A start-up that flies survey instruments over forests and nature reserves needs its first heavy-lift multicopter drones in its crews' hands. Its customers ask for an aircraft made largely from renewable raw materials. Two people drive it to a clearing, put it together, fly several sorties and change batteries between them, often in drizzle. It flies over ground that is hard to reach, so a single failed motor or battery must not bring it down. The pilot must also be able to stop the rotors without relying on the flight controller.

It is a premium product: reliability and appearance come before price, but five aircraft a year cannot pay for much tooling. The maker has a light-aircraft workshop for wood, composites, metal and plastics, with electronics assembly, and can buy castings, mouldings, pressings and standard parts.

| Need | Target or limit |
|---|---|
| Volume | 5 a year |
| Take-off mass | 25 kg |
| Payload, slung under the body | 6 kg |
| Hover with full payload | 18 min |
| Greatest span over the turning rotors | 2.4 m |
| Longest package in transport | 850 mm |
| Room under the body for the payload | 200 mm high |
| Payload mount | four M5 on a 150 mm square |
| Payload supply | 44.4 V, 3 A, M12 A-coded five-pole socket (IEC 61076-2-101) |
| Landing | 3 g, with sideways drift |
| Failure | controlled landing after losing one motor or one battery |
| Pilot's stop | independent of the flight controller |
| Battery change and packing | no tools |
| Weather | IP54 for the electronics |
| Renewable materials | over half of the structure's mass, rotors included |

The designer's answer:

## What 25 kg asks of the rotors

The craft weighs 25 × 9.81 = 245 N. A payload of 6 kg leaves 19 kg for everything else. A 3 g landing puts 736 N into the skids, 490 N more than the weight; I take 600 N on the floor. I allow about three times the weight as full thrust, for gusts and failures.

| Layout, 737 mm rotors, at least 30 mm apart | Span | After a fault |
|---|---|---|
| Four single rotors | fits | one dead motor brings it down |
| Six single rotors | 2 × 767 + 737 = 2,271 mm | one of two packs lost leaves three rotors; alternate ones all turn one way |
| Eight single rotors | 2 × 1,002 + 737 = 2,741 mm, too wide | good |
| **Four arms, a rotor above and below each** | 2,126 mm, with the rotors clear of the body | four balanced rotors remain |

I take the last. Its lower rotors work in the upper ones' wash, which costs power. One pack feeds the upper rotors and the other the lower. Each set has two rotors of either hand, so heading control remains.

## Motor and battery

Hover takes 245 / 4 = 61 N an arm. At 3,800 rpm an arm gives about 181 N for 3.6 N m a motor; I load the structure with 185 N. A 100 rpm/V motor gives 0.095 N m/A, so 40 A gives 3.8 N m. It drives the propeller directly, on a 12 mm shaft in two 6901 bearings. With one pack gone, each remaining rotor must lift 61 N of its roughly 90 N. That takes 3.6 × 61 / 90 = 2.4 N m, the motor's continuous rating.

Two 44.4 V, 15 Ah packs hold 1,332 Wh. At 3.5 kg each they would make the craft about 0.6 kg too heavy, so I ask for 3 kg each. That takes 1,332 / 6 = 222 Wh/kg, which costs more, and each pack must still give 4 × 40 = 160 A at full thrust. Hover needs an estimated 3.3 kW, so 18 minutes uses 990 Wh, or 74%.

## Keeping the lower blades off the arms

The rotor hubs lie 79 mm above and below the middle of the arm's tip. With upright axes the lower blade tips would pass within 2 mm of the arm roots. I lean the axes 4° inward at the top, which leaves about 25 mm. Full thrust bends blade and arm by an estimated 12 mm.

## Arms that come off without play

Folding arms would flex their power leads at every fold and could not be swapped in the field. Plug-in arms avoid both, and their connectors mate as they slide home.

A 34 × 50 mm plywood spigot enters its socket by about 88 mm. Its bevelled lower edges sit in a 90° vee. An M8 lock pin presses them down: 55 N on its lever gives 2.8 N m and about 2 kN. Thrust, less some 16 N of arm and drive weight, tries to tip the spigot about its inner end with (185 − 16) × 490 / 60 = 1.4 kN at the pin. A weak pull, friction and creep of the nylon can use up the 0.6 kN left, so the clamping force must be measured, also after hours under load. At the pin hole, 185 N × 430 mm over about 7,400 mm³ gives 11 MPa, without the hole's notch; fatigue there has still to be worked out. A coding pin keeps an arm out of a socket of the other hand. Vibration could still unscrew the lock pin and free the arm, so its lever needs a catch that opens by hand and holds it wherever it comes tight. With the M8's pitch of 1.25 mm, a spare arm whose spigot is 0.1 mm higher shifts that place by 0.1 / 1.25 × 360 = 29°.

## A wooden body at five a year

| Body | Verdict |
|---|---|
| Carbon laminate | light and stiff, but not renewable |
| Veneer pressed in moulds | little waste, but tooling for five sets a year |
| Flat plywood box | cheap, but has hard corners where arms and legs join |
| **Two shells routed from veneer blocks** | slow and wasteful of wood, but needs no mould |

Two crossed plywood frames arch over the packs and join opposite sockets to a plywood floor grid. The payload's M5 nuts pull on this grid, not on the thin belly.

| Pieces | Material | Process and what it asks |
|---|---|---|
| Shells, arm halves, hatch | plywood veneer block | routed from both sides; walls open to the cutter |
| Frames, floor, shelf, webs | plywood, 3 and 6 mm | laser-cut; flat, with slots and tenons |
| Root blocks | plywood | routed, plies upright |
| Propellers | maple | routed from both sides, balanced |
| Legs, runners | ash | dowel with turned tenons |
| Arm and leg sockets, elbows, trays, brackets | PA12 | powder-printed; odd angles need no tooling |
| Tip mounts, motor plates | aluminium 6061-T6 | milled; room for cutters |
| Lock pins; their handles | aluminium 7075-T6 | turned; milled |
| Lid | phenolic laminate | routed; lets satellite signals through |
| Gaskets | foam | laser-cut, squeezed from 3 to 2 mm |

## Skids for a drifting landing

A quarter of 736 N is 184 N a leg. With 95 N sideways at the ground, the leg's top sees 184 × 0.081 + 95 × 0.221 = 36 N m. A 20 mm ash tenon then carries 46 MPa; 16 mm would carry 90 MPa, too near ash's strength. Printed sockets bolt the legs to aluminium plates inside the hull.

## Changing packs in drizzle

Both packs slide in through one front hatch, held by six pairs of magnets. Behind it, a small gate with one thumb screw stops both packs. Foam seals the hatch, lid, arm roots and lock pins. Filtered vents let the barometer follow the outside pressure.

## Leads and stopping

Each pack feeds a power board, from which 12 AWG pairs run to the arm sockets. In the arm, leads run on each side of a shear web to a controller between the motors. The left board supplies the payload through a 4 A fuse, as a 3 A one would have no margin at a steady 3 A. Two satellite receivers 280 mm apart give the heading, so motor currents cannot disturb a compass. A separate stop receiver opens all eight throttle lines. If its 5 V came through the flight controller, a fault there could take the stop away too. So each power board has a second 5 V converter for this receiver and the throttle inputs behind it, with a diode, so that a dead board cannot pull down the live one.

## Building and servicing

The floor, skids, frames and sockets are fitted to the lower shell before the upper is glued on. Power boards and trays enter through the hatch and are screwed down through the lid opening, so they come out the same way. Motors are screwed to their plates first, because the controllers block those screws. Propellers go on last.

## Verdict against the brief

| Target | Verdict |
|---|---|
| 5 a year | met: no moulds or dies for the made pieces |
| 25 kg with 6 kg payload | to be weighed; by estimate 18 kg of pieces, 0.6 kg of leads and the payload make 24.6 kg, so stiffer arms and catches may add 0.4 kg at most |
| 18 min hover | to be tested; 74% of the energy by estimate |
| Span 2.4 m | met, 2.13 m |
| Package 850 mm | met, 737 mm with propellers on |
| Payload room 200 mm | met: 245 mm, 241 mm under the socket's flange |
| Payload mount and supply | mount met; supply to be tested, its 4 A fuse is loaded to 3 / 4 = 75% |
| 3 g landing | to be tested; 46 MPa in the leg tenon if all four legs share the load; a touchdown on one skid is yet to be calculated |
| One motor or battery lost | to be tested; thrust suffices |
| Independent stop | to be tested; its radio, switching and 5 V supply are separate from the flight controller |
| No tools | met: magnets, thumb screw, pin levers |
| IP54 | to be tested, also with the hatch open for a pack change in drizzle |
| Over half renewable | to be weighed; shells, arms, frames, skid rods and propellers are wood; metal, printed nylon and the lid are not renewable |

The main weakness is vibration. I estimate the arm's first sideways mode at 35 to 42 Hz, and hover at 2,200 rpm is 37 Hz. This slender arm cannot be lifted above the top rotor speed, 3,800 rpm or 63 Hz, so beyond hover I rely on balanced propellers, rubber dampers and filtering, with a ground run before flight. That run must include 3,800 × √(61 / 90) = 3,130 rpm or 52 Hz, at which four rotors carry the craft, because stiffer arms may shake there instead. An arm that shakes throughout hover can crack, so arms and spigots must be stiffened sideways until this mode lies clear above hover; their width has to be worked out, and adds weight. The first propellers need a spin test, because the wood at the bore is highly stressed. Blade clearance under full thrust also needs measuring.

The model below has neither the stiffer arms nor the lever catches yet. Both hold up its release.

design.py (build123d, millimetres) builds the pieces and their assembly, and ends with product, the parts list, where each made piece names the folder of its shop programs. Its other words: bodies: what moves as one, the first standing still; joins: how the copies of a body hold; joints: a tree, each at 0 in the pose drawn; loose: taken away before the rest moves; cables: drawn only; order: each copy with the way it comes from, and how far; show: about six seconds of the product at work; carries: the load of its use; yearly: how many are made in a year; spec: the ratings, loads, sizes and flows of such a product; drives: what moves each axis; tools: tool points with their payload; balances: it walks, flies, swims or balances. Part 1 of 3:

FILE: design.py
"""Wooden coaxial X8 multicopter, 25 kg at take-off.

Hull pieces stand at their height above the ground, with the hatch toward -y.
Arm pieces lie along +x, measured from the middle of the hull.
"""

import functools
import math

from build123d import *


# ---------------------------------------------------------------- main sizes
ARM_ANGLES = (45, 135, 225, 315)
ARM_NAMES = ("rear right", "rear left", "front left", "front right")
ARM_REACH = 690  # middle of the hull to a rotor axis
ARM_Z = 392  # middle of an arm's tip
DIHEDRAL = 4  # the rotor axes lean in, so that the lower blades pass 26 mm under the arm; full thrust bends them up 12
JOINT, ARM_GAP = 290, 0.5  # where an arm leaves the hull, and the play that lets its pin find the hole
ARM_TIP = 643
BELLY_Z, DECK_Z = 245, 382
PARTING_Z = 324  # glue line of the two shells
GLUE, CUT_PLAY = 0.1, 0.2  # bond line at milled faces, and at laser-cut or printed ones
SEAM = 0.4  # round the lid, its window and the hatch
SKIM = 0.5  # what a flat seat takes off a sculpted face
THIN_PLY, PLY = 3, 6
FOAM, SQUEEZED = 3, 2  # all foam is extra-soft microcellular polyurethane, 10 kPa at a third of squeeze


def across(at, half, *rolls):
    """Both sides of a station that lies square to the arm, half wide."""
    near, far = (at - half) / math.sqrt(2), (at + half) / math.sqrt(2)
    return (near, far, *rolls, far, near, *rolls)


# Stations of one quarter, from the middle out along an arm: distance, keel, crown, then for the hatch side
# and for the waist side: x and y of the flank, top roll (in, down), bottom roll (in, up), lean of the flank.
SKIN = [
    (0, BELLY_Z, DECK_Z, 0, 213, 32, 40, 12, 15, 10, 210, 0, 70, 44, 24, 30, 14),
    (70, BELLY_Z, DECK_Z, 38, 213, 32, 40, 12, 15, 10, 210, 32, 70, 44, 24, 30, 14),
    (140, BELLY_Z, DECK_Z, 76, 213, 33, 40, 12, 15, 10, 211, 68, 66, 46, 26, 32, 16),
    (200, BELLY_Z, DECK_Z, 108, 213, 36, 42, 14, 15, 11, 212, 103, 52, 50, 28, 36, 18),
    (236, BELLY_Z, 381, 131, 213, 40, 46, 16, 20, 14, 213, 131, 44, 48, 26, 34, 20),
    (262, 248, 385, *across(262, 48, 40, 48, 18, 30, 16)),
    (288, 294, 394, *across(288, 39, 35, 46, 27, 42, 6)),
    (320, 320, 407, *across(320, 35, 32, 42, 31, 40, 1)),  # keel raised to clear the lower blade tips
    (370, 329, 415, *across(370, 31, 29, 40, 29, 39, 0)),
    (440, 345, 419, *across(440, 28, 26, 35, 26, 35, 0)),
    (510, 357, 420, *across(510, 26, 24, 30, 24, 30, 0)),
    (580, 363, 421, *across(580, 24, 22, 26, 22, 26, 0)),
    (ARM_TIP + 2, 364, 420, *across(ARM_TIP + 2, 24, 22, 22, 22, 22, 0)),
]
FLOOR_Z, ROOF_Z = 248, 372  # inside of the hull
BAY = [  # x and y at the glue line; walls of 4 to 6, and 7 at the shoulders
    (0, FLOOR_Z + SKIM, ROOF_Z, 0, 205, 14, 20, 10, 12, 6, 200, 0, 39, 29, 21, 26, 8),
    (70, FLOOR_Z + SKIM, ROOF_Z, 38, 205, 14, 20, 10, 12, 6, 200, 32, 39, 29, 21, 26, 8),
    (140, FLOOR_Z + SKIM, ROOF_Z, 76, 205, 15, 21, 10, 12, 6, 200, 68, 36, 29, 22, 28, 9),
    (190, FLOOR_Z + SKIM, ROOF_Z, 104, 205, 17, 23, 12, 13, 7, 200.5, 98, 29, 29, 24, 31, 10),
    (216, FLOOR_Z + SKIM, ROOF_Z, 124, 204, 20, 24, 14, 16, 8, 201, 122, 25, 28, 24, 31, 11),
    (230, 251, ROOF_Z, 139, 205, 22, 25, 16, 20, 9, 203, 139, 24, 27, 22, 29, 11),
    (241, 283, ROOF_Z, 151, 208, 24, 25, 14, 14, 6, 206, 151, 24, 26, 14, 14, 7),
    (262, 292, ROOF_Z, 161, 212, 22, 22, 13, 13, 5, 211, 161, 22, 22, 13, 13, 5),
    (272, 303, 371, *across(272, 27, 18, 18, 13, 13, 2)),
    (278, 314, 367, *across(278, 14, 11, 11, 9, 8, 0)),
]
HATCH_LAND = (195, 14, 14, 16, 16, 0)  # the front wall is thicker as far as the hatch frame reaches
FRONT_BAY = [(*row[:4], *HATCH_LAND, *row[10:]) for row in BAY[:5]] + BAY[5:]
ROOF_POCKET_Z, ROOF_POCKET_X, ROOF_RIM = 377, 156, 4  # hollow under the deck, on each side of the lid
ARM_ROOM = [
    (297, 335, 355, *across(297, 15, 8, 8, 8, 8, 0)),
    (304, 333, 363, *across(304, 30, 9, 9, 9, 9, 0)),
    (324, 342, 372, *across(324, 29, 10, 10, 10, 10, 0)),
    (338, 334, 397, *across(338, 28, 24, 26, 24, 26, 0)),
    (356, 332, 407, *across(356, 28, 26, 35, 26, 35, 0)),
    (390, 339, 411, *across(390, 26, 24, 33, 24, 33, 0)),
    (445, 350.5, 414, *across(445, 24.5, 22.5, 30, 22.5, 30, 0)),
    (510, 361.5, 415.5, *across(510, 22.5, 20.5, 25, 20.5, 25, 0)),
    (562, 366, 416.5, *across(562, 21, 19, 22, 19, 22, 0)),
    (586, 367.5, 416, *across(586, 20.5, 18.5, 21, 18.5, 21, 0)),
    (602, 378, 403, *across(602, 19.5, 8, 8, 8, 8, 0)),
    (622, 378, 403, *across(622, 19.5, 8, 8, 8, 8, 0)),
    (ARM_TIP + 4, 380, 405, *across(ARM_TIP + 4, 20, 8, 8, 8, 8, 0)),
]

# ---------------------------------------------------------------- lid, hatch, vents
LID_LENGTH, LID_WAIST, LID_WAIST_R, LID_EAR_R, LID_T = 358, 230, 217, 28, 2
LID_LEDGE = 14
LEDGE_Z = DECK_Z - LID_T - SQUEEZED
LID_SCREWS = [(x, s * (LID_LENGTH - LID_LEDGE) / 2) for x in (-129, -43, 43, 129) for s in (1, -1)]
LID_SCREWS += [(s * (LID_WAIST / 2 + LID_WAIST_R - math.sqrt((LID_WAIST_R + LID_LEDGE / 2) ** 2 - y * y)), y) for y in (-90, 0, 90) for s in (1, -1)]
WINDOW, WINDOW_R, WINDOW_T, WINDOW_LAP = (176, 160), 12, 1, 8
HATCH, HATCH_R, HATCH_Z = (228, 110), 12, 310
HATCH_SEAT = 196  # front face of the hatch frame
HATCH_WAY, HATCH_WAY_R, HATCH_WAY_Z = (196, 82), 4, 307  # clear way for the batteries
HATCH_FRAME_W, HATCH_GASKET_W = 252, 3
HATCH_POCKET, SEAT_R = (272, 20), 9
GRIP_W, GRIP_TOP, GRIP_FLOOR, GRIP_FLAT, GRIP_RAMP, GRIP_R = 80, 335, 190, 27, 55, 3.5  # finger recess
GRIP_LIP, GRIP_SLOT, GRIP_CUTTER = 8, 14, 24  # three fingertips hook behind its top edge
GRIP_BULGE, GRIP_BULGE_Z, GRIP_WALL = (86, 48), 322, 3  # on the hatch's back
HATCH_HOLLOW, HATCH_HOLLOW_AT = (48, 66, 4.5), (72, 10)
# Six pairs of magnets pull 54 N through the frame's skin, against 20 N of gasket and 11 N of wind and jolts; 22 N at the lip opens
MAGNET_D, MAGNET_T, MAGNET_SKIN = 10, 4, 2
MAGNETS = [(x, z) for x in (-105, 105) for z in (-36, 0, 36)]
MAGNET_SUNK = MAGNET_T - SQUEEZED
VENT_AT, VENT_TILT, VENT_SKEW = (181, 4, 373), 40, 51
VENT_LENGTHS, VENT_W, VENT_PITCH = (62, 84, 76), 7, 21
VENT_BACK, VENT_LAP, VENT_BOND = 3, 7, 0.3
VENT_FOOT_Z = PARTING_Z + 3  # the back plate reaches below the lowest slit, so its bond runs all round
VENT_PLUG = (40, 3.4, 4)  # filter strip
VENT_PLUGS = [(-VENT_PITCH, -3, 3), (0, -4, -9), (VENT_PITCH, -10.5, -18)]  # across the ribs, depth and slope

# ---------------------------------------------------------------- inside the hull
FLOOR, FLOOR_R = (328, 368), 56
FLOOR_TOP = FLOOR_Z + PLY
STRINGER, STRINGER_X, BEARER_W, SPOKE_W = (46, 228), 63, 16, 22  # the floor is a grid on the belly
APRON, APRON_Y, APRON_WINDOW, FLOOR_EAR = (120, 72), -136, (74, 26), (54, 44)  # under the gate, and under the plug brackets
ARCH, FOOT_END, CHORD_TOP = 148, 222, 369
FRAME_TENON = (162, 204)
FRAME_WINDOW, FRAME_WINDOW_AT = (56, 36), (185, 283)
SHELF_Z, SHELF_TENON, SHELF_NOSE = 339, (80, 120), (28, -167)
SHELF_EDGE = [SHELF_NOSE, (94, -106), (94, -82), (26, -14), (26, 14), (94, 82), (94, 106), (20, 162)]  # its waist lets a hand and a driver down to the floor
SHELF_TOP, SHELF_WINDOW = SHELF_Z + THIN_PLY, (70, 58)
GUIDE, GUIDE_LAP, GUIDE_T = (17, 10), 6, 2  # ramp from the top of the hatch way down to the shelf
DECK, DECK_Y = (104, 56), 85
DAMPERS = [(x, y) for x in (-45, 45) for y in (-20, 20)]
DAMPER_NECK, DAMPER_HEAD, DAMPER_D, DAMPER_H = 6, 7.5, 12, 8
AVIONICS_Z = SHELF_TOP + DAMPER_H
CONTROLLER, STOP_UNIT, STOP_Y = (70, 44, 15), (56, 32, 12), -76
GNSS, GNSS_Y = (40, 34), 140  # two receivers, 280 apart, give the heading
RADIO, RADIO_AT = (40, 26, 11), (72, 152)  # on the belly, behind the packs
PAYLOAD_SQUARE, NUT_BARREL = 150, 7
PAYLOAD_NUTS = [(x * PAYLOAD_SQUARE / 2, y * PAYLOAD_SQUARE / 2) for x in (-1, 1) for y in (-1, 1)]
INSERT_D, INSERT_L, INSERT_PILOT = 5.5, 6, 4.5
LID_PILOT_L = INSERT_L - SQUEEZED + SKIM  # the lid's inserts stand proud, as stops for its gasket
DOWEL_D, DOWEL_L, DOWEL_AT = 6, 20, (281, 29)
BATTERY, BATTERY_X = (92, 255, 70), 50.5
BATTERY_LOOP, BATTERY_LOOP_T, BATTERY_LOOP_Z = (70, 28, 16), 2, 50  # pull handle on the pack's front
TRAY_H, TRAY_T, TRAY_LIP, TRAY_WALL, BATTERY_PLAY = 12, 2, 7, 1.6, 0.8
TRAY_FLARE, TRAY_FLARE_L, TRAY_RAMP, TRAY_TONGUE_W = 2, 20, (-166, -120), 10  # lead-ins for the pack
TRAY_PITCH, TRAY_WINDOW = 46, (34, 38)
TRAY_RIBS = [k * TRAY_PITCH for k in range(-2, 3)]
TRAY_SCREWS, TRAY_SCREW_SEAT, TRAY_PEGS = [(0, -23), (0, 23)], 2.5, [(0, -104), (0, 104)]
PAD, PADS = (12, 40, 4), [(x, y) for x in (58, -58) for y in (-104, 104)]  # under the shelf: two press a pack onto its tray with 10 N
FOOT_T = 4.5  # of the gate, the board carriers and the plug brackets
GATE, GATE_Y, GATE_WALL, GATE_CHEEK = (64, 44, 20), -BATTERY[1] / 2 - SKIM, 5, 8
GATE_SCREW, GATE_PEGS, FLOOR_PEG_D = (0, -158), [(27, -142), (-27, -142)], 6
GATE_INSERT_D, GATE_PILOT = 8.5, 7.3
BOARD, BOARD_T, BOARD_X, POST_D, POST_H = (60, 130), 2, 136, 7, 8
BOARD_HOLES = [(x, y) for x in (-22, 22) for y in (-59, 59)]
BOARD_Z = FLOOR_TOP + POST_H
CARRIER_SCREWS, CARRIER_ARM, CARRIER_RAIL = [(-56, -23), (-56, 23)], 8, 3  # from the board's middle; they lie under the lid
MAIN_PLUG, MAIN_PLUG_Z, MAIN_NOSE, MAIN_POLES = (18, 13, 28), 28, 10, (6.5, -6.5)
FEED_PLUG = (10, 8, 16)
BOARD_INPUT = [(18, -y) for y in MAIN_POLES]  # plus, minus
BOARD_OUTPUTS = [[(x, s * y) for x, y in pair] for pair in (((-22, 40), (-22, 32)), ((-2, 54), (6, 54))) for s in (1, -1)]
BOARD_PLUG, BOARD_PAYLOAD = (-24, 0), (24, -34)
INPUT_HOLE, OUTPUT_HOLE = 4.8, 3
BRACKET_AT, BRACKET, BRACKET_T = (104, -160), (20, 38, 50), 4
GUSSET_T, GUSSET_H = 3, 38
BRACKET_SCREWS = [(13, -11), (13, 11)]
SWITCH_D, SWITCH_L, SWITCH_DEPTH, SWITCH_TAB = 12, 12, 18, 5  # 12 mm panel push button
SWITCH_AT, SWITCH_HOLE = (25, 158), 12.2  # in the belly at the rear
SWITCH_SEAL, SWITCH_SEAT_Z = (15, SWITCH_D, 1), BELLY_Z - 0.8  # its rubber washer is squeezed by a fifth

# ---------------------------------------------------------------- payload socket: M12 A, IEC 61076-2-101
OUTLET_AT, OUTLET_HOLE = (-25, 158), 16.2  # in the belly, beside the switch
OUTLET_SPOTS = [(1.945, 1.945), (-1.945, 1.945), (-1.945, -1.945), (1.945, -1.945), (0, 0)]  # contacts' places, x and y
OUTLET_PIND = 1  # pin diameter of the plug
OUTLET_KEYS = [90]  # keyways round the insert, only indicated
OUTLET_RIBS = []  # ribs round the insert in place of keyways (B), only indicated
OUTLET_KEYW = 0.9  # width of keyway or rib, only indicated
OUTLET_MATE = 12  # inner thread, which takes the screw of a cable plug with pins, pitch 1 mm
OUTLET_CORE = 8.4  # insert diameter
OUTLET_DEEP = 9  # depth of the room for the plug
OUTLET_THREAD = 16  # thread in the panel
OUTLET_FACE = 4  # front end above the seat
OUTLET_TAIL = 15  # housing behind the seat
OUTLET_CUP = 4  # length of the solder ends
OUTLET_L = 23  # length overall
OUTLET_FLANGE = 20  # flange diameter
OUTLET_FZ = 0  # where the flange begins
OUTLET_FT = 4  # flange thickness
OUTLET_NUT = 19  # nut across flats
OUTLET_NZ = -5  # where the nut begins
OUTLET_NUTT = 3  # nut thickness

# ---------------------------------------------------------------- arm root
SPIGOT_END, SPIGOT_W, SPIGOT_H, SPIGOT_Z, SPIGOT_PLAY = 200, 34, 50, 343, 0.3
VEE, VEE_END, VEE_RAMP, VEE_RELIEF = 8, 279, 12, 0.8  # the spigot's bevelled lower edges seat in the socket's vee, clear of its floor
ROOT_LINE = [(SPIGOT_END, SPIGOT_Z), (295, SPIGOT_Z), (340, 364)]  # middle of the root block
ROOT_R, ROOT_WEB, CHANNEL_H = 7, 14, 24
ROOT_HOLE_D, ROOT_HOLES = 18, [(232, SPIGOT_Z), (288, SPIGOT_Z), (318, 354)]
SOCKET_WALL, SOCKET_SIDE, SOCKET_BACK, SOCKET_FORK, SOCKET_WINDOW = 4, 3, 8, 18, (30, 22)
SOCKET_W, SOCKET_H, SOCKET_END = SPIGOT_W + 2 * SOCKET_SIDE, SPIGOT_H + 2 * SOCKET_WALL, SPIGOT_END - ARM_GAP - SOCKET_BACK
SOCKET_MOUTH = JOINT + ARM_GAP - SQUEEZED
SOCKET_BED, SOCKET_ROOF = SPIGOT_Z - SOCKET_H / 2 - GLUE, SPIGOT_Z + SOCKET_H / 2 + CUT_PLAY  # it lies on the lower shell
# Coding: an arm's pin stands high if its upper rotor turns anticlockwise, else low; a stop shuts the socket's other hole.
KEY_PIN, KEY_STOP, KEY_Z = (4, 16), (6, SOCKET_BACK), 7
PLUG_Y = (SPIGOT_W + ROOT_WEB) / 4
PLUG = (14, (SPIGOT_W - ROOT_WEB) / 2 - 2 * GLUE, CHANNEL_H - 2 * GLUE)
PLUG_NOSE, PLUG_WALL, PLUG_LEAD_IN = 7, 1.2, 0.6
PLUG_FLOAT, PLUG_EAR, PLUG_BOSS, PLUG_SCREW_Z, TAPPING_PILOT = 0.6, 2, (5.8, 2.3), (17.5, -17.5), 2.3
WEB_SPAN, WEB_LAND, WEB_R = (362, 590), 3, 6
WEB_HOLES = [(392, 40), (440, 38), (485, 34), (526, 32), (565, 30)]  # place and diameter
PIN_AT, PIN_D, PIN_PITCH, PIN_GRIP, PIN_THREAD_L = 260, 8, 1.25, 62, 14  # M8
PIN_Z, PIN_BODY_D, PIN_FLANGE_Z, PIN_FLANGE = SPIGOT_Z + SPIGOT_H / 2, 12, 383, (19, 2)  # its shoulder bears on the spigot's top
PIN_HEAD_Z, PIN_HEAD, PIN_CHAMFER = 390, (10, 10), 1.5
PIN_SEAT_Z, PIN_WAY, PIN_HOLE = PIN_FLANGE_Z - SQUEEZED, 13, 8.5
PIN_WASHER = (24, 8.4, 2)  # ISO 7093 M8
NUT_PLATE, NUT_PLATE_R, NUT_RIB = (16, 32, 6), 5, (1.5, 16, 2)
HANDLE_SPAN, HANDLE_W, HANDLE_EYE, HANDLE_SCREW_Z, HANDLE_SCREW_L = (246, 313), 16, (288, 32, 8), 393.5, 10
DOG, DOG_HOLE = (2.5, 2), (2.6, 1.8)  # the set screw's point, ISO 4028 M4, and its seat in the pin's head
HANDLE_LINE = [(268, PIN_HEAD_Z, 397), (282, 395, 400), (298, 401, 406), (314, 407, 414)]  # distance, underside and top: 3 clear of the crown

# ---------------------------------------------------------------- arm tip, from the rotor axis
MOUNT_H, MOUNT_WEB, MOUNT_NOSE, NOSE_POST = 56, 16, 28, 10
COLLAR_X, COLLAR_T, COLLAR_W, COLLAR_R = ARM_TIP - ARM_REACH, 3, 48, 22
TONGUE_L, TONGUE_H, TONGUE_R = 45, 36, 6.5
MOUNT_WINDOWS, MOUNT_WINDOW_R = [(-69.5, 0, 38, 28), (-31.5, 0, 17, 16), (-1, 11.5, 38, 15), (-1, -11.5, 38, 15)], 4.5  # x, z, length, height
GROMMET_Y, GROMMET_D, GROMMET_TIGHT = 15.5, 10, 0.8
MAIN_WIRE, FEED_WIRE, PHASE_WIRE, SIGNAL_WIRE = 5.5, 3.6, 3, 2
GROMMET_WAYS = [(FEED_WIRE, -1, 2.1), (FEED_WIRE, -1, -2.1), (SIGNAL_WIRE, 2.7, 0)]  # diameter, y and z
PLATE_T, PLATE_W, PLATE_R = 4, 48, 14
PLATE_BORES = [(0, 0, 22), (-28, 15, 11), (-28, -15, 11)]  # x, y and diameter: they drain the motor's base
LUG, LUG_X, LUG_CHAMFER, LUG_SCREW_Z = (14, 6, 13), -31, 2, 17  # behind the controller
LIP = (4, MOUNT_WEB, LUG[2])  # over the web's nose
REBATE_R = 3
PHASE_Y, PHASE_PITCH, LEAD_SLOT = 18, 4, (14, 6)
PHASE_PLUG, PHASE_SLOT, PHASE_SLOT_R = (11, 7, 18), (20, 8.6), 2.6
ESC_X, ESC_BASE, ESC_COVER, ESC_SCREW_PITCH, ESC_SCREW_SEAT = 4, (52, 37, 4), (49, 34, 12), 26, 10
ESC_PLUG, ESC_PLUG_Y = (10, 8, 18), 16.5
MOTOR_D, MOTOR_H, MOTOR_BASE_T, MOTOR_SEAT = 82, 40, 6, 44
MOTOR_PCD, MOTOR_PILOT, DRIVE_PIN, DRIVE_PCD = 40, 10, 3, 20
MOTOR_HOLES = [(MOTOR_PCD / 2 * math.cos(math.radians(a)), MOTOR_PCD / 2 * math.sin(math.radians(a))) for a in ARM_ANGLES]
STATOR_D, STATOR_H, STATOR_Z, SLOTS, POLES, AIR_GAP = 72, 18, 12, 36, 42, 0.4
SHAFT_D, BEARING_D, BEARING_W, BEARING_Z, TUBE_D = 12, 24, 6, (4, 26), 30  # bearing 6901

# ---------------------------------------------------------------- propeller
PROP_D, HUB_T, HUB_SEAT = 737, 14, 32  # the hub is deep on its underside, in line with the blades' pull
CAP_D, CAP_T, CAP_CHAMFER, CAP_BORE, PROP_SCREW_L = 22, 3, 1.5, 6.5, 20
# Two nested disc springs, each pressed from a cone of 0.3 to 0.08, clamp with 1.3 kN, and with 0.8 kN when the hub has dried 0.1 thinner
DISC_D, DISC_BORE, DISC_T, DISC_CONE, DISCS = 12.5, 6.2, 0.7, 0.08, 2
PILOT_TOP = MOTOR_SEAT + 8  # short of the cap, which thus clamps the wood
# radius, chord, leading edge ahead of the axis and above the hub's middle, thickness, blade angle, fullness of the nose
BLADE = [
    (0, 36, 18, 0, 19, 0, 0),
    (18, 36, 18, 0, 19, 0, 0),
    (42, 28, 12, 3, 10, 12, 0.2),
    (75, 54, 10, 4, 9, 22, 0.45),
    (112, 68, 9, 4, 8.5, 21, 0.5),
    (180, 60, 8, 4, 7, 15, 0.5),
    (250, 49, 8, 3.5, 5.5, 10, 0.45),
    (310, 37, 8, 3, 4.2, 8, 0.4),
    (350, 28, 7, 2.5, 3.4, 7, 0.3),
    (364, 20, 4, 2, 3, 7, 0.2),
    (PROP_D / 2, 8, -1, 1.5, 2.4, 7, 0.1),
]

# ---------------------------------------------------------------- skids
LEG_D, FITTING_D, LEG_SPLAY = 22, 23, 21
SKID_CORNER = 372  # where the axes of leg and runner meet, along the arm
SKID_X, SKID_Z = SKID_CORNER / math.sqrt(2), FITTING_D / 2
ELBOW_R, ELBOW_REACH, LEG_END = 30, 50, 225  # along the leg, from that corner
LEG_LENGTH, RUNNER_LENGTH = LEG_END - ELBOW_REACH, round(2 * (SKID_X - ELBOW_REACH))
TENON, TENON_ROOT_R, ELBOW_BORE = (16, 20), 0.8, 15  # in the elbows
TOP_TENON = (20, 42)  # a drifting landing at 3 g, 36 N m, gives 46 MPa in the ash and 23 in the socket's mouth
LEG_NECK = (26, 14)
PAD_START, PAD_SLOPE, LEG_FOOT, LEG_FOOT_AT = 251, 45, (50, 32), 26  # slanted pad under each shoulder
PAD_RIM, PAD_BLEND, PAD_RISE = 1, (54, 70), 30  # it stands on a boss that blends into the hull
LEG_BOLT_AT, LEG_BOLT_Z, PEG_D, PEG_TOP = 258, 247, 22, 275
LEG_WASHER = (18, 6.4, 1.6)  # ISO 7093 M6
BACKING, BACKING_R, BACKING_Z = (18, 30, 10), 7, 281
BACKING_POCKET, BACKING_POCKET_AT = (22, 35), 259  # it also clears the nut plate above

CLEAR = {3: 3.4, 4: 4.5, 5: 5.5, 6: 6.6, 8: 9}  # clearance holes
SINK = {3: 6.8, 4: 9.1}  # countersinks for ISO 10642
UP = (Align.CENTER, Align.CENTER, Align.MIN)
DOWN = (Align.CENTER, Align.CENTER, Align.MAX)
FAR = 300  # longer than any cut


# ================================================================ sculpted bodies
def faired(rows, share):
    """The station at that share (0 to 1) of the rows, on the smooth curves that they steer."""
    rows = [[2 * a - b for a, b in zip(rows[0], rows[1])], *rows, [2 * a - b for a, b in zip(rows[-1], rows[-2])]]
    k = min(int(share * (len(rows) - 3)), len(rows) - 4)
    t = share * (len(rows) - 3) - k
    weights = ((1 - t) ** 3, 3 * t**3 - 6 * t * t + 4, 3 * (t + t * t - t**3) + 1, t**3)
    return [sum(w * v for w, v in zip(weights, column)) / 6 for column in zip(*rows[k : k + 4])]


def share_at(rows, distance):
    low, high = 0, 1
    for _ in range(48):
        middle = (low + high) / 2
        low, high = (middle, high) if faired(rows, middle)[0] < distance else (low, middle)
    return low


def stations(rows, start, end, count):
    a, b = share_at(rows, start), share_at(rows, end)
    return [faired(rows, a + (b - a) * k / count) for k in range(count + 1)]


def flank(station, side):
    """Half a section, from the crown round to the keel; side 0 is the hatch side, 1 the waist side."""
    distance, keel, crown = station[:3]
    x, y, top_in, top_down, low_in, low_up, lean = station[3 + 7 * side : 10 + 7 * side]
    spine = Vector(distance, distance) / math.sqrt(2)
    out = (Vector(x, y) - spine).normalized()
    top, low = Vector(x, y, crown), Vector(x, y, keel) - out * lean
    down = (low - top).normalized()
    p = [spine + (0, 0, crown), top - out * top_in, top + down * top_down, low - down * low_up, low - out * low_in, spine + (0, 0, keel)]

    def roll(a, corner, b):
        return Edge.make_bezier(a, a + (corner - a) * 0.55, b + (corner - b) * 0.55, b)

    return [Edge.make_line(p[0], p[1]), roll(p[1], top, p[2]), Edge.make_line(p[2], p[3]), roll(p[3], low, p[4]), Edge.make_line(p[4], p[5])]


def quarter(rows, end):
    """The faces of one quarter, lofted from the middle to the arm."""
    rings = [Wire(flank(s, 0) + flank(s, 1)) for s in stations(rows, 0, end, 24)]
    return [*Shell.make_loft(rings).faces(), Face(rings[-1])]


def hull_body(rear, front, end):
    faces = quarter(rear, end) + [f.mirror(Plane.XZ) for f in quarter(front, end)]
    return Solid(Shell(faces + [f.mirror(Plane.YZ) for f in faces]))


@functools.cache
def skin():
    return hull_body(SKIN, SKIN, JOINT)


@functools.cache
def bay(keep):
    """Above the glue line its walls stand upright, for the cutter; below it they lean with the skin."""

    def half(row):
        if keep == Keep.TOP:
            return (row[0], BELLY_Z, *row[2:9], 0, *row[10:16], 0)
        return (*row[:2], PARTING_Z + 3, *row[3:5], 2, 2, *row[7:12], 2, 2, *row[14:])

    return hull_body([half(row) for row in BAY], [half(row) for row in FRONT_BAY], BAY[-1][0])


def arm_body(rows, start, end, past=0):
    """The +y half of an arm along x; a room reaches past the glue face."""
    rings = []
    for station in stations(rows, start, end, 22):
        edges = [e.rotate(Axis.Z, -ARM_ANGLES[0]) for e in flank(station, 0)]
        crown, keel = edges[0] @ 0 - Vector(0, past), edges[-1] @ 1 - Vector(0, past)
        rings.append(Wire([Edge.make_line(crown, edges[0] @ 1), *edges[1:4], Edge.make_line(edges[-1] @ 0, keel), Edge.make_line(keel, crown)]))
    return Solid.make_loft(rings)


def crown_at(distance):
    return faired(SKIN, share_at(SKIN, distance))[2]


# ================================================================ shared outlines and places
def grown(size, by):
    return [v + 2 * by for v in size]


def round_arms(x, y=0, z=0):
    """That place on each of the four arms."""
    return [Rot(0, 0, a) * Pos(x, y, z) for a in ARM_ANGLES]


def lid_outline(inset, z):
    with BuildSketch(Plane.XY.offset(z)) as outline:
        Rectangle(2 * LID_WAIST, LID_LENGTH - 2 * inset)
        with GridLocations(LID_WAIST + 2 * LID_WAIST_R, 0, 2, 1):
            Circle(LID_WAIST_R + inset, mode=Mode.SUBTRACT)
        ears = [v for v in outline.vertices() if abs(v.Y) > LID_WAIST / 2]
        fillet(ears, LID_EAR_R - inset)
    return outline.sketch


def hatch_plane(y):
    """Upright, facing out of the hatch, with its origin in the hatch's middle."""
    return Plane((0, -y, HATCH_Z), (1, 0, 0), (0, -1, 0))


def vent_plane(side=1):
    tilt, skew = math.radians(VENT_TILT), math.radians(VENT_SKEW)
    along = Vector(side * math.cos(tilt), 0, -math.sin(tilt)) * math.cos(skew) + Vector(0, math.sin(skew))
    return Plane((side * VENT_AT[0], *VENT_AT[1:]), along, (side * math.sin(tilt), 0, math.cos(tilt)))


def vent_slits(side, by):
    with BuildSketch(vent_plane(side)) as slits:
        for k, length in enumerate(VENT_LENGTHS):
            with Locations((0, side * (1 - k) * VENT_PITCH)):
                SlotOverall(length + 2 * by, VENT_W + 2 * by)
    return slits.sketch


def pad_plane():
    """The slanted face that a leg socket bears on, facing down and out."""
    slope = math.radians(PAD_SLOPE)
    return Plane((PAD_START, 0, BELLY_Z), (math.cos(slope), 0, math.sin(slope)), (math.sin(slope), 0, -math.cos(slope)))


def leg_plane(along):
    """Square to the leg, that far up from the skid's corner."""
    up = Vector(-math.sin(math.radians(LEG_SPLAY)), 0, math.cos(math.radians(LEG_SPLAY)))
    return Plane(Vector(SKID_CORNER, 0, SKID_Z) + up * along, Vector(0, 1, 0).cross(up), up)


def root_band(height, by=0, corner=0):
    """A band along the root block's middle line, seen from the side."""
    (x0, z0), (x1, z1) = ROOT_LINE[-2:]
    line = [(SPIGOT_END - by, SPIGOT_Z), *ROOT_LINE[1:-1], (x1 + by, z1 + by * (z1 - z0) / (x1 - x0))]
    with BuildSketch(Plane.XZ) as band:
        Polygon(*[(x, z - height / 2) for x, z in line], *[(x, z + height / 2) for x, z in line[::-1]], align=None)
        fillet([v for v in band.vertices() if line[0][0] + 1 < v.X < line[-1][0] - 1], 2 * ROOT_R)
        if corner:
            fillet(band.vertices().group_by(Axis.X)[-1], corner)
    return band.sketch


def root_outline():
    with BuildSketch() as outline:
        add(Plane.XZ.to_local_coords(root_band(SPIGOT_H, 0, ROOT_R)))
        chamfer(outline.vertices().group_by(Axis.X)[0], 2)  # lead-in
    return Plane.XZ * outline.sketch


def root_holes():
    with BuildSketch(Plane.XZ) as holes:
        with Locations(*ROOT_HOLES):
            Circle(ROOT_HOLE_D / 2)
    return holes.sketch


def web_outline(by):
    marks = stations(SKIN, WEB_SPAN[0] - by, WEB_SPAN[1] + by, 6)
    keel = [(s[0], s[1] + WEB_LAND - by) for s in marks]
    crown = [(s[0], s[2] - WEB_LAND + by) for s in marks]
    with BuildSketch(Plane.XZ) as outline:
        Polygon(*keel, *crown[::-1], align=None)
        ends = outline.vertices().group_by(Axis.X)
        fillet(ends[0] + ends[-1], WEB_R + by)
    return outline.sketch


def seat(plane, at, size, corner):
    with BuildSketch(plane) as outline:
        with Locations(at):
            RectangleRounded(*size, corner)
    return outline.sketch


def socket_seat():
    start, end = SOCKET_END - SOCKET_FORK - SEAT_R, JOINT + 2 * SEAT_R
    return seat(Plane.XY.offset(SOCKET_BED), ((start + end) / 2, 0), (end - start, SOCKET_W + 2 * CUT_PLAY), SEAT_R)


def hatch_frame_seat():
    return seat(Plane.XY.offset(HATCH_Z), (0, HATCH_POCKET[1] / 2 - HATCH_SEAT), HATCH_POCKET, SEAT_R)


def floor_seat():
    return seat(Plane.XY.offset(FLOOR_Z), (0, 0), grown(FLOOR, SKIM), FLOOR_R + SKIM)


def backing_seat():
    return seat(Plane.XY.offset(BACKING_Z), (BACKING_POCKET_AT, 0), BACKING_POCKET, BACKING_R)


def roof_pockets():
    with BuildSketch(Plane.XY.offset(ROOF_POCKET_Z)) as pockets:
        with GridLocations(LID_WAIST + 2 * LID_WAIST_R, 0, 2, 1):
            Circle(LID_WAIST_R - ROOF_RIM)
        Rectangle(2 * ROOF_POCKET_X, LID_LENGTH, mode=Mode.INTERSECT)
        fillet([v for v in pockets.vertices() if abs(v.Y) > SEAT_R], SEAT_R)
    return pockets.sketch


def leg_boss():
    with BuildPart() as boss:
        for rise, size in ((-PAD_RIM, grown(LEG_FOOT, PAD_RIM)), (PAD_RISE, PAD_BLEND)):
            with BuildSketch(Plane(Pos(0, 0, rise) * pad_plane().location)):
                with Locations((LEG_FOOT_AT, 0)):
                    Ellipse(size[0] / 2, size[1] / 2)
        loft(ruled=True)
    return boss.part


def vent_plug_places(side):
    return [vent_plane(side).location * Pos(0, side * y, z) * Rot(0, slope, 0) for y, z, slope in VENT_PLUGS]


def tongue_seat():
    return TIP * seat(Plane.XZ, (COLLAR_X - TONGUE_L / 2 + TONGUE_R, 0), grown((TONGUE_L + 2 * TONGUE_R, TONGUE_H), GLUE), TONGUE_R)


def grip_bulge():
    return seat(hatch_plane(HATCH_SEAT + SQUEEZED), (0, GRIP_BULGE_Z - HATCH_Z), GRIP_BULGE, GRIP_R + GRIP_WALL)


def hatch_hollows():
    with BuildSketch(hatch_plane(HATCH_SEAT + SQUEEZED)) as hollows:
        with Locations(HATCH_HOLLOW_AT, (-HATCH_HOLLOW_AT[0], HATCH_HOLLOW_AT[1])):
            RectangleRounded(*HATCH_HOLLOW[:2], SEAT_R)
    return hollows.sketch


def grip_slot():
    """The undercut behind the finger lip."""
    with BuildSketch(hatch_plane(GRIP_FLOOR + SKIM)) as slot:
        with Locations((0, GRIP_TOP + GRIP_LIP - GRIP_CUTTER / 2 - HATCH_Z)):
            SlotOverall(GRIP_W - 4 * GRIP_R, GRIP_CUTTER)
    return slot.sketch


def handle_side():
    """The pin handle seen from the side: a level hub, and a loop that rises with the arm's crown to a thicker end."""
    under, over = ([(row[0], row[k]) for row in HANDLE_LINE] for k in (1, 2))
    tail = HANDLE_SPAN[0] - 1
    with BuildSketch(Plane.XZ) as side:
        with BuildLine():
            Spline(under)
            Spline(over)
            Polyline(under[0], (tail, under[0][1]), (tail, over[0][1]), over[0])
            Line(under[-1], over[-1])
        make_face()
    return side.sketch


def handle_plan():
    start, end = HANDLE_SPAN
    with BuildSketch(Plane.XY.offset(DECK_Z)) as plan:
        with Locations(((start + end) / 2, 0)):
            RectangleRounded(end - start, HANDLE_W, HANDLE_W / 3)
        with Locations((HANDLE_EYE[0], 0)):
            SlotOverall(*HANDLE_EYE[1:], mode=Mode.SUBTRACT)
        with Locations((PIN_AT, 0)):
            Circle(PIN_HEAD[0] / 2 + GLUE, mode=Mode.SUBTRACT)
    return plan.sketch


def dog_plane():
    """On the lock pin's head, facing the handle's set screw."""
    return Plane((-PIN_HEAD[0] / 2, 0, HANDLE_SCREW_Z - PIN_Z), z_dir=(-1, 0, 0))


def spot(place):
    return (place.position.X, place.position.Y)


TIP = Pos(ARM_TIP, 0, ARM_Z) * Rot(0, -DIHEDRAL, 0) * Pos(-COLLAR_X, 0, 0)  # midway between an arm's two motors
TRAYS = [Pos(s * BATTERY_X, 0, FLOOR_TOP) for s in (1, -1)]
BOARDS = [Rot(0, 0, a) * Pos(BOARD_X, 0, BOARD_Z) for a in (0, 180)]
BRACKETS = [Pos(s * BRACKET_AT[0], BRACKET_AT[1], FLOOR_TOP) * Rot(0, 0, a) for s, a in ((1, 0), (-1, 180))]
CARRIERS = [board * Pos(0, 0, -POST_H) for board in BOARDS]
TRAY_POINTS = [spot(p * Pos(*h)) for p in TRAYS for h in TRAY_SCREWS]
CARRIER_POINTS = [spot(p * Pos(*h)) for p in CARRIERS for h in CARRIER_SCREWS]
BRACKET_POINTS = [spot(p * Pos(*h)) for p in BRACKETS for h in BRACKET_SCREWS]
FLOOR_INSERTS = TRAY_POINTS + CARRIER_POINTS + BRACKET_POINTS
FLOOR_PEGS = GATE_PEGS + [spot(p * Pos(*h)) for p in TRAYS for h in TRAY_PEGS]
# of the upper drive, from the middle of the mount
ESC_PLACE = Pos(ESC_X, MOUNT_WEB / 2, 0) * Rot(-90, 0, 0)
ESC_PLUG_PLACE = Pos(ESC_X - ESC_COVER[0] / 2, ESC_PLUG_Y, 0) * Rot(0, 0, 180)
PHASE_PLUG_PLACE = Pos(0, PHASE_Y, ESC_COVER[1] / 2) * Rot(0, -90, 0)
PLATE_SCREWS = [Pos(LUG_X, MOUNT_WEB / 2, LUG_SCREW_Z) * Rot(-90, 0, 0), Pos(MOUNT_NOSE + LIP[0], 0, LUG_SCREW_Z) * Rot(0, 90, 0)]


# ================================================================ hull
def hull_shell(keep):
    """What both shells share."""
    with BuildPart() as shell:
        add(skin())
        if keep == Keep.BOTTOM:
            with Locations(*round_arms(0)):
                add(leg_boss())
        add(bay(keep), mode=Mode.SUBTRACT)
        split(bisect_by=Plane.XY.offset(PARTING_Z), keep=keep)
        for arm in round_arms(0):  # seats of the arm sockets
            extrude(arm * socket_seat(), amount=SOCKET_ROOF - SOCKET_BED, mode=Mode.SUBTRACT)
        with BuildSketch(hatch_plane(HATCH_SEAT - PLY)):  # hatch opening
            RectangleRounded(*HATCH, HATCH_R)
        extrude(amount=FAR, mode=Mode.SUBTRACT)
        extrude(hatch_frame_seat(), amount=HATCH[1] / 2, both=True, mode=Mode.SUBTRACT)
        with Locations(*round_arms(*DOWEL_AT, PARTING_Z)):
            Cylinder(DOWEL_D / 2, DOWEL_L + 2, mode=Mode.SUBTRACT)
    return shell.part


def make_lower_shell():
    with BuildPart() as shell:
        add(hull_shell(Keep.BOTTOM))
        with Locations(*[p * pad_plane().location for p in round_arms(0)]):  # leg pads
            Box(FAR / 2, FAR / 2, FAR / 10, align=UP, mode=Mode.SUBTRACT)
        extrude(floor_seat(), amount=PARTING_Z - FLOOR_Z, mode=Mode.SUBTRACT)
        for arm in round_arms(0):
            extrude(arm * backing_seat(), amount=PARTING_Z - BACKING_Z, mode=Mode.SUBTRACT)
        with Locations(*round_arms(LEG_BOLT_AT, 0, BACKING_Z)):
            Cylinder(CLEAR[6] / 2, FAR, align=DOWN, mode=Mode.SUBTRACT)
        with Locations(*round_arms(LEG_BOLT_AT, 0, PEG_TOP)):
            Cylinder(PEG_D / 2, FAR, align=DOWN, mode=Mode.SUBTRACT)
        with Locations(*[(x, y, FLOOR_Z) for x, y in PAYLOAD_NUTS]):
            Cylinder(NUT_BARREL / 2, FAR, align=DOWN, mode=Mode.SUBTRACT)
        for point, hole in ((SWITCH_AT, SWITCH_HOLE), (OUTLET_AT, OUTLET_HOLE)):
            with Locations((*point, FLOOR_Z)):
                Cylinder(hole / 2, FAR, align=DOWN, mode=Mode.SUBTRACT)
    return shell.part


def make_upper_shell(vents=(1, -1)):
    with BuildPart() as shell:
        add(hull_shell(Keep.TOP))
        extrude(lid_outline(-SEAM, LEDGE_Z), amount=FAR, mode=Mode.SUBTRACT)
        extrude(lid_outline(LID_LEDGE, PARTING_Z), amount=FAR, mode=Mode.SUBTRACT)
        extrude(roof_pockets(), amount=PARTING_Z - ROOF_POCKET_Z, mode=Mode.SUBTRACT)
        with Locations(*[(x, y, LEDGE_Z) for x, y in LID_SCREWS]):
            Cylinder(INSERT_PILOT / 2, LID_PILOT_L, align=DOWN, mode=Mode.SUBTRACT)
        with Locations(*round_arms(PIN_AT, 0, PIN_SEAT_Z)):  # lock pins
            Cylinder(PIN_FLANGE[0] / 2 + SKIM, FAR, align=UP, mode=Mode.SUBTRACT)
            Cylinder(PIN_WAY / 2, PIN_SEAT_Z - SPIGOT_Z, align=DOWN, mode=Mode.SUBTRACT)
        for side in vents:
            extrude(vent_slits(side, 0), amount=36, both=True, mode=Mode.SUBTRACT)
    return shell.part


def make_vent_right():
    """Three slotted ribs on a back plate. Filter strips keep rain out; through their 800 mm2 the barometer follows the outside in 0.1 s."""
    plane = vent_plane()
    with BuildPart() as room:
        add(bay(Keep.TOP))
        extrude(roof_pockets(), amount=PARTING_Z - ROOF_POCKET_Z)
    with BuildPart() as back:
        with BuildSketch(plane):
            RectangleRounded(max(VENT_LENGTHS) + VENT_LAP, 2 * VENT_PITCH + VENT_W + VENT_LAP, VENT_W)
        extrude(amount=36, both=True)
        add(room.part.translate(plane.z_dir * -VENT_BOND), mode=Mode.INTERSECT)
    with BuildPart() as vent:
        extrude(vent_slits(1, -CUT_PLAY), amount=34, both=True)
        add(skin().translate(plane.z_dir * -SEAM), mode=Mode.INTERSECT)
        add(back.part)
        add(room.part.translate(plane.z_dir * -(VENT_BOND + VENT_BACK)), mode=Mode.SUBTRACT)
        split(bisect_by=Plane.XY.offset(VENT_FOOT_Z))
        split(bisect_by=Plane.YZ.offset(LID_WAIST / 2 + 2 * VENT_LAP))
        with Locations(*vent_plug_places(1)):
            Box(*grown(VENT_PLUG[:2], GLUE), FAR, mode=Mode.SUBTRACT)
    return vent.part


def make_vent_left():
    with BuildPart() as vent:
        add(make_vent_right())
        mirror(about=Plane.YZ, mode=Mode.REPLACE)
    return vent.part


def make_lid():
    with BuildPart() as lid:
        extrude(lid_outline(0, 0), amount=-LID_T)
        with BuildSketch():
            RectangleRounded(*grown(WINDOW, SEAM), WINDOW_R + SEAM)
        extrude(amount=-WINDOW_T, mode=Mode.SUBTRACT)
        with BuildSketch():
            RectangleRounded(*grown(WINDOW, -WINDOW_LAP), WINDOW_R - WINDOW_LAP)
        extrude(amount=-LID_T, mode=Mode.SUBTRACT)
        with Locations(*LID_SCREWS):
            CounterSinkHole(CLEAR[3] / 2, SINK[3] / 2, counter_sink_angle=90)
    return lid.part


def make_antenna_window():
    with BuildPart() as window:
        with BuildSketch():
            RectangleRounded(*WINDOW, WINDOW_R)
        extrude(amount=WINDOW_T)
    return window.part


def make_lid_gasket():
    with BuildPart() as gasket:
        extrude(lid_outline(0, 0), amount=FOAM)
        extrude(lid_outline(LID_LEDGE, 0), amount=FOAM, mode=Mode.SUBTRACT)
        with Locations(*LID_SCREWS):
            Hole(INSERT_D / 2 + CUT_PLAY)
    return gasket.part


def make_hatch():
    back = HATCH_SEAT + SQUEEZED
    with BuildPart() as recess:  # a ramp that deepens toward the top
        with BuildSketch(Plane.YZ):
            knee, deep = GRIP_TOP - GRIP_FLAT, 30
            Polygon((-GRIP_FLOOR, GRIP_TOP), (-GRIP_FLOOR - deep, GRIP_TOP), (-GRIP_FLOOR - deep, knee - deep / math.tan(math.radians(GRIP_RAMP))), (-GRIP_FLOOR, knee), align=None)
        extrude(amount=GRIP_W / 2, both=True)
        fillet([e for e in recess.edges() if e.bounding_box().max.Y > 1 - GRIP_FLOOR - deep], GRIP_R)
    with BuildPart() as hatch:
        with BuildSketch(hatch_plane(back)):
            RectangleRounded(*grown(HATCH, -SEAM), HATCH_R - SEAM)
        extrude(amount=30)
        add(skin(), mode=Mode.INTERSECT)
        extrude(grip_bulge(), amount=GRIP_FLOOR - GRIP_WALL - back)
        extrude(hatch_hollows(), amount=HATCH_HOLLOW[2], mode=Mode.SUBTRACT)
        add(recess.part, mode=Mode.SUBTRACT)
        extrude(grip_slot(), amount=GRIP_SLOT, mode=Mode.SUBTRACT)
        with BuildSketch(hatch_plane(back)):
            with Locations(*MAGNETS):
                Circle(MAGNET_D / 2 + GLUE)
        extrude(amount=MAGNET_SUNK, mode=Mode.SUBTRACT)
    return hatch.part


def make_hatch_frame():
    """Its magnets go in from behind, so their pull seats them."""
    with BuildPart() as frame:
        with BuildSketch():
            RectangleRounded(HATCH_FRAME_W, HATCH[1] - 2 * GLUE, HATCH_WAY_R)
            with Locations((0, HATCH_WAY_Z - HATCH_Z)):
                RectangleRounded(*HATCH_WAY, HATCH_WAY_R, mode=Mode.SUBTRACT)
        extrude(amount=-PLY)
        with Locations(*[(x, y, -MAGNET_SKIN) for x, y in MAGNETS]):
            Cylinder(MAGNET_D / 2 + GLUE, PLY, align=DOWN, mode=Mode.SUBTRACT)
    return frame.part


def make_hatch_gasket():
    """It runs along the hatch's very edge, so the frame and the magnets stay dry."""
    with BuildPart() as gasket:
        with BuildSketch():
            RectangleRounded(*grown(HATCH, -SEAM), HATCH_R - SEAM)
            RectangleRounded(*grown(HATCH, -SEAM - HATCH_GASKET_W), HATCH_R - SEAM - HATCH_GASKET_W, mode=Mode.SUBTRACT)
        extrude(amount=FOAM)
    return gasket.part


def make_floor():
    """Two stringers and three bearers carry packs and payload; four spokes lead to the frames' feet."""
    with BuildPart() as floor:
        with BuildSketch():
            with Locations((0, APRON_Y)):
                RectangleRounded(*APRON, SEAT_R)
            with Locations((0, -TRAY_RIBS[-1] - (BEARER_W + APRON_WINDOW[1]) / 2)):
                RectangleRounded(*APRON_WINDOW, SEAT_R, mode=Mode.SUBTRACT)
            with GridLocations(2 * STRINGER_X, 0, 2, 1):
                RectangleRounded(*STRINGER, SEAT_R)
            with GridLocations(0, TRAY_RIBS[-1], 1, 3):
                Rectangle(2 * STRINGER_X, BEARER_W)
            with Locations(*round_arms(SHELF_TENON[0])):
                Rectangle(FOOT_END, SPOKE_W, align=(Align.MIN, Align.CENTER))
            with Locations(*[spot(p * Pos(BRACKET[0], 0)) for p in BRACKETS]):
                RectangleRounded(*FLOOR_EAR, PLY)
            RectangleRounded(*FLOOR, FLOOR_R, mode=Mode.INTERSECT)
            with Locations(*round_arms(sum(FRAME_TENON) / 2)):
                Rectangle(*grown((FRAME_TENON[1] - FRAME_TENON[0], PLY), CUT_PLAY), mode=Mode.SUBTRACT)
            with Locations(*PAYLOAD_NUTS):
                Circle(NUT_BARREL / 2, mode=Mode.SUBTRACT)
            with Locations(GATE_SCREW):
                Circle(GATE_PILOT / 2, mode=Mode.SUBTRACT)
            with Locations(*FLOOR_PEGS):
                Circle(FLOOR_PEG_D / 2 + SEAM, mode=Mode.SUBTRACT)
            with Locations(*FLOOR_INSERTS):
                Circle(INSERT_PILOT / 2, mode=Mode.SUBTRACT)
        extrude(amount=PLY)
    return floor.part


def diagonal_frame(slot_z):
    """An arch over the batteries from one arm socket to the opposite one; the two frames are cross-halved."""
    ledge = SPIGOT_Z - SOCKET_H / 2
    half = [
        (SHELF_TENON[0], SHELF_TOP), (SHELF_TENON[0], SHELF_Z), (SHELF_TENON[1], SHELF_Z), (SHELF_TENON[1], SHELF_TOP),
        (ARCH, SHELF_TOP), (ARCH, FLOOR_TOP), (FRAME_TENON[0], FLOOR_TOP), (FRAME_TENON[0], FLOOR_Z), (FRAME_TENON[1], FLOOR_Z),
        (FRAME_TENON[1], FLOOR_TOP), (FOOT_END - PLY, FLOOR_TOP), (FOOT_END, FLOOR_TOP + PLY), (FOOT_END, ledge),
        (SOCKET_END, ledge), (SOCKET_END, CHORD_TOP),
    ]
    with BuildPart() as frame:
        with BuildSketch():
            Polygon(*half, *[(-x, z) for x, z in half[::-1]], align=None)
            with Locations(FRAME_WINDOW_AT, (-FRAME_WINDOW_AT[0], FRAME_WINDOW_AT[1])):  # cable way
                SlotOverall(*FRAME_WINDOW, mode=Mode.SUBTRACT)
            with Locations((0, slot_z)):
                Rectangle(PLY + 2 * CUT_PLAY, CHORD_TOP - SHELF_TOP, mode=Mode.SUBTRACT)
        extrude(amount=PLY / 2, both=True)
    return frame.part


def make_lower_frame():
    return diagonal_frame(CHORD_TOP)


def make_upper_frame():
    return diagonal_frame(SHELF_TOP)


def make_shelf():
    with BuildPart() as shelf:
        with BuildSketch() as outline:
            Polygon(*SHELF_EDGE, *[(-x, y) for x, y in SHELF_EDGE[::-1]], align=None)
            fillet([v for v in outline.vertices() if v.Y > SHELF_NOSE[1] + 1], SEAT_R)
            with Locations(*round_arms(sum(SHELF_TENON) / 2)):
                Rectangle(*grown((SHELF_TENON[1] - SHELF_TENON[0], PLY), CUT_PLAY), mode=Mode.SUBTRACT)
            with Locations(*[(x, DECK_Y + y) for x, y in DAMPERS]):
                Circle(DAMPER_NECK / 2, mode=Mode.SUBTRACT)
            with Locations((0, DECK_Y)):  # lightening window
                RectangleRounded(*SHELF_WINDOW, SEAT_R, mode=Mode.SUBTRACT)
        extrude(amount=THIN_PLY)
    return shelf.part


def make_pack_guide():
    """Glued on the shelf's nose: it leads a pack that comes in high down under the shelf."""
    half, nose = SHELF_NOSE
    tip, top = nose - GUIDE[0], SHELF_Z + GUIDE[1]
    with BuildPart() as guide:
        with BuildSketch(Plane.YZ):
            Polygon((nose, SHELF_Z), (nose, SHELF_TOP), (nose + GUIDE_LAP, SHELF_TOP), (nose + GUIDE_LAP, SHELF_TOP + GUIDE_T),
                    (nose - GUIDE_T, SHELF_TOP + GUIDE_T), (tip, top + GUIDE_T), (tip, top), align=None)
        extrude(amount=half, both=True)
    return guide.part


def make_avionics_deck():
    with BuildPart() as deck:
        with BuildSketch():
            RectangleRounded(*DECK, 7)
            with Locations(*DAMPERS):
                Circle(DAMPER_NECK / 2, mode=Mode.SUBTRACT)
        extrude(amount=THIN_PLY)
    return deck.part

def make_arm_socket():
    mouth, back = Plane.YZ.offset(SOCKET_MOUTH), Plane.YZ.offset(SOCKET_END)
    side, top, floor = SPIGOT_W / 2 + SPIGOT_PLAY, SPIGOT_H / 2 + SPIGOT_PLAY, -SPIGOT_H / 2 - VEE_RELIEF
    half = [(SPIGOT_W / 2 - VEE - VEE_RELIEF, floor), (side, VEE + SPIGOT_PLAY - SPIGOT_H / 2), (side, top)]
    screws = [(y, z) for y in (PLUG_Y, -PLUG_Y) for z in PLUG_SCREW_Z]
    with BuildPart() as socket:
        with BuildSketch(mouth):
            RectangleRounded(SOCKET_W, SOCKET_H, 1)
        extrude(amount=SOCKET_END - SOCKET_MOUTH)
        with BuildSketch(mouth):
            Polygon(*half, *[(-y, z) for y, z in half[::-1]], align=None)
        extrude(amount=SOCKET_END + SOCKET_BACK - SOCKET_MOUTH, mode=Mode.SUBTRACT)
        with BuildSketch(Plane.XZ):  # a ramp leads onto the vee
            Polygon((VEE_END - 1, floor), (SOCKET_MOUTH, floor), (SOCKET_MOUTH, half[1][1]), (VEE_END - 1 - VEE_RAMP, half[1][1]), align=None)
        extrude(amount=side, both=True, mode=Mode.SUBTRACT)
        chamfer(socket.faces().sort_by(Axis.X)[-1].inner_wires()[0].edges(), 0.7)
        with Locations((SOCKET_END - SOCKET_FORK / 2, 0, 0)):  # fork over the frame
            Box(SOCKET_FORK, ROOT_WEB - 2, SPIGOT_H)
            Box(SOCKET_FORK, PLY + 2 * CUT_PLAY, SOCKET_H, mode=Mode.SUBTRACT)
        with BuildSketch(back):  # the receptacles float on these bosses
            with Locations(*screws):
                Circle(PLUG_BOSS[0] / 2)
        extrude(amount=-PLUG_BOSS[1])
        with BuildSketch(back.offset(SOCKET_BACK)):
            with GridLocations(2 * PLUG_Y, 0, 2, 1):
                Rectangle(*grown(PLUG[1:], PLUG_FLOAT))
            with Locations(*screws):
                Circle(TAPPING_PILOT / 2)
            with GridLocations(0, 2 * KEY_Z, 1, 2):
                Circle(KEY_STOP[0] / 2 + GLUE)
        extrude(amount=-SOCKET_BACK - PLUG_BOSS[1], mode=Mode.SUBTRACT)
        with BuildSketch(Plane.XZ):  # lightening windows
            with Locations((ROOT_HOLES[0][0], 0)):
                SlotOverall(*SOCKET_WINDOW)
        extrude(amount=SOCKET_W, both=True, mode=Mode.SUBTRACT)
        with Locations((PIN_AT, 0, -SOCKET_H / 2)):  # two ribs keep the nut plate from turning
            with GridLocations(NUT_PLATE[0] + NUT_RIB[0] + 2 * CUT_PLAY, 0, 2, 1):
                Box(*NUT_RIB, align=DOWN)
        with Locations((PIN_AT, 0)):
            Cylinder(PIN_WAY / 2, SOCKET_H, align=UP, mode=Mode.SUBTRACT)
            Cylinder(CLEAR[PIN_D] / 2, SOCKET_H, align=DOWN, mode=Mode.SUBTRACT)
    return socket.part


def make_nut_plate():
    """Lies right under the socket's vee, so the clamp only squeezes the nylon, at 5 MPa."""
    with BuildPart() as plate:
        with BuildSketch():
            RectangleRounded(*NUT_PLATE[:2], NUT_PLATE_R)
            Circle(PIN_D / 2, mode=Mode.SUBTRACT)  # M8
        extrude(amount=NUT_PLATE[2])
    return plate.part


def make_arm_gasket():
    with BuildPart() as gasket:
        with BuildSketch():
            RectangleRounded(SOCKET_W, SOCKET_H, 1)
            RectangleRounded(*grown((SPIGOT_W, SPIGOT_H), SKIM), SKIM, mode=Mode.SUBTRACT)
        extrude(amount=FOAM)
    return gasket.part


def make_pin_gasket():
    """Seals the lock pin's hole, under its flange."""
    return ring(PIN_FLANGE[0] + SKIM, PIN_BODY_D + SKIM, FOAM)


def make_battery_tray():
    """Its deck is level with the hatch's sill. A ramp lifts the pack's nose onto it, and the lips flare to find it 3.5 to either side."""
    width, length = grown(BATTERY[:2], BATTERY_PLAY)
    front = GATE_Y + 2

    def flared(half, back, flare, z):
        edge = [(half + flare, front), (half, front + TRAY_FLARE_L), (half, back)]
        with BuildSketch(Plane.XY.offset(z)) as plan:
            Polygon(*edge, *[(-x, y) for x, y in edge[::-1]], align=None)
        return plan.sketch

    with BuildPart() as tray:
        extrude(flared(width / 2 + TRAY_WALL, length / 2 + 2 * TRAY_WALL, TRAY_FLARE, TRAY_H - TRAY_T), amount=TRAY_T + TRAY_LIP)
        extrude(flared(width / 2, length / 2, TRAY_FLARE + TRAY_WALL - 0.9, TRAY_H), amount=TRAY_LIP, mode=Mode.SUBTRACT)
        with Locations((0, sum(TRAY_RAMP) / 2)):
            Box(TRAY_TONGUE_W, TRAY_RAMP[1] - TRAY_RAMP[0], TRAY_H, align=UP)
        with BuildSketch(Plane.YZ):
            Polygon((TRAY_RAMP[0], 1), (TRAY_RAMP[1], TRAY_H), (TRAY_RAMP[0], TRAY_H), align=None)
        extrude(amount=width / 2, both=True, mode=Mode.SUBTRACT)
        with Locations((0, (TRAY_RAMP[1] + TRAY_RIBS[0]) / 2)):  # a web ties the ramp to the first rib
            Box(TRAY_T, TRAY_RIBS[0] - TRAY_RAMP[1], TRAY_H - TRAY_T, align=UP)
        with Locations(*[(0, y) for y in TRAY_RIBS]):
            Box(width, TRAY_T, TRAY_H - TRAY_T, align=UP)
        with BuildSketch(Plane.XY.offset(TRAY_H)):  # lightening windows
            with GridLocations(TRAY_PITCH, TRAY_PITCH, 2, 4):
                RectangleRounded(*TRAY_WINDOW, 6)
        extrude(amount=-TRAY_T, mode=Mode.SUBTRACT)
        with Locations(*[(x, y, TRAY_H) for x, y in TRAY_PEGS]):
            Cylinder(FLOOR_PEG_D / 2, TRAY_H + PLY - 1, align=DOWN)
        chamfer(tray.edges().group_by(Axis.Z)[0], 0.8)
        with Locations(*TRAY_SCREWS):
            Cylinder(6, TRAY_H, align=UP)
            with Locations((0, 0, TRAY_H)):
                CounterBoreHole(CLEAR[3] / 2, 3.5, TRAY_H - TRAY_SCREW_SEAT)
    return tray.part


def make_battery_gate():
    """Stands before both packs, just inside the hatch."""
    width, depth, height = GATE
    with BuildPart() as gate:
        with BuildSketch(Plane.YZ):
            Polygon((GATE_Y, 0), (GATE_Y, height), (GATE_Y - GATE_WALL, height), (GATE_Y - depth, 2 * FOOT_T), (GATE_Y - depth, 0), align=None)
        extrude(amount=width / 2, both=True)
        with Locations((0, GATE_Y - GATE_WALL - depth / 2, FOOT_T)):  # room for the fingers
            Box(width - 2 * GATE_CHEEK, depth, height, align=UP, mode=Mode.SUBTRACT)
        with Locations(*GATE_PEGS):
            Cylinder(FLOOR_PEG_D / 2, PLY - 1, align=DOWN)
        chamfer(gate.edges().group_by(Axis.Z)[0], 0.8)
        with Locations(GATE_SCREW):
            Hole(CLEAR[5] / 2)
    return gate.part


def make_shelf_pad():
    """Its pointed end leads the pack in."""
    with BuildPart() as pad:
        with BuildSketch() as outline:
            Rectangle(*PAD[:2])
            chamfer(outline.vertices().group_by(Axis.Y)[0], PAD[0] / 2 - 2)
        extrude(amount=PAD[2])
    return pad.part


def make_plug_bracket():
    with BuildPart() as bracket:
        Box(BRACKET_T, *BRACKET[1:], align=(Align.MIN, Align.CENTER, Align.MIN))
        fillet(bracket.edges().filter_by(Axis.X).group_by(Axis.Z)[-1], 10)
        Box(*BRACKET[:2], FOOT_T, align=(Align.MIN, Align.CENTER, Align.MIN))
        for side in (1, -1):  # gussets
            with BuildSketch(Plane.XZ.offset(side * (BRACKET[1] - GUSSET_T) / 2)):
                Polygon((BRACKET_T, FOOT_T), (BRACKET[0], FOOT_T), (BRACKET_T, GUSSET_H), align=None)
            extrude(amount=GUSSET_T / 2, both=True)
        with BuildSketch(Plane.YZ):
            with Locations((0, MAIN_PLUG_Z)):
                Rectangle(*grown(MAIN_PLUG[1:], CUT_PLAY))
        extrude(amount=BRACKET_T, mode=Mode.SUBTRACT)
        with Locations(*BRACKET_SCREWS):
            Hole(CLEAR[3] / 2)
    return bracket.part


def make_board_carrier():
    """Its posts stand on the belly; two arms reach in under the lid, where a straight driver frees it to leave by the hatch."""
    (x, y), foot = BOARD_HOLES[-1], CARRIER_SCREWS[0][0]
    with BuildPart() as carrier:
        with BuildSketch():
            with GridLocations(2 * x, 0, 2, 1):
                Rectangle(CARRIER_RAIL, 2 * y)
            with Locations(*[((foot + x) / 2, arm) for _, arm in CARRIER_SCREWS]):
                SlotCenterToCenter(x - foot, CARRIER_ARM)
        extrude(amount=FOOT_T)
        with Locations(*[(*p, POST_H) for p in BOARD_HOLES]):
            Cylinder(POST_D / 2, POST_H + PLY, align=DOWN)
            Hole(TAPPING_PILOT / 2)
        with Locations(*CARRIER_SCREWS):
            Hole(CLEAR[3] / 2)
    return carrier.part


def make_power_board():
    with BuildPart() as board:
        with BuildSketch():
            RectangleRounded(*BOARD, 4)
            with Locations(*BOARD_HOLES):
                Circle(1.6, mode=Mode.SUBTRACT)
            with Locations(*BOARD_INPUT):
                Circle(INPUT_HOLE / 2, mode=Mode.SUBTRACT)
            with Locations(*[p for pair in BOARD_OUTPUTS for p in pair]):
                Circle(OUTPUT_HOLE / 2, mode=Mode.SUBTRACT)
        extrude(amount=BOARD_T)
    return board.part
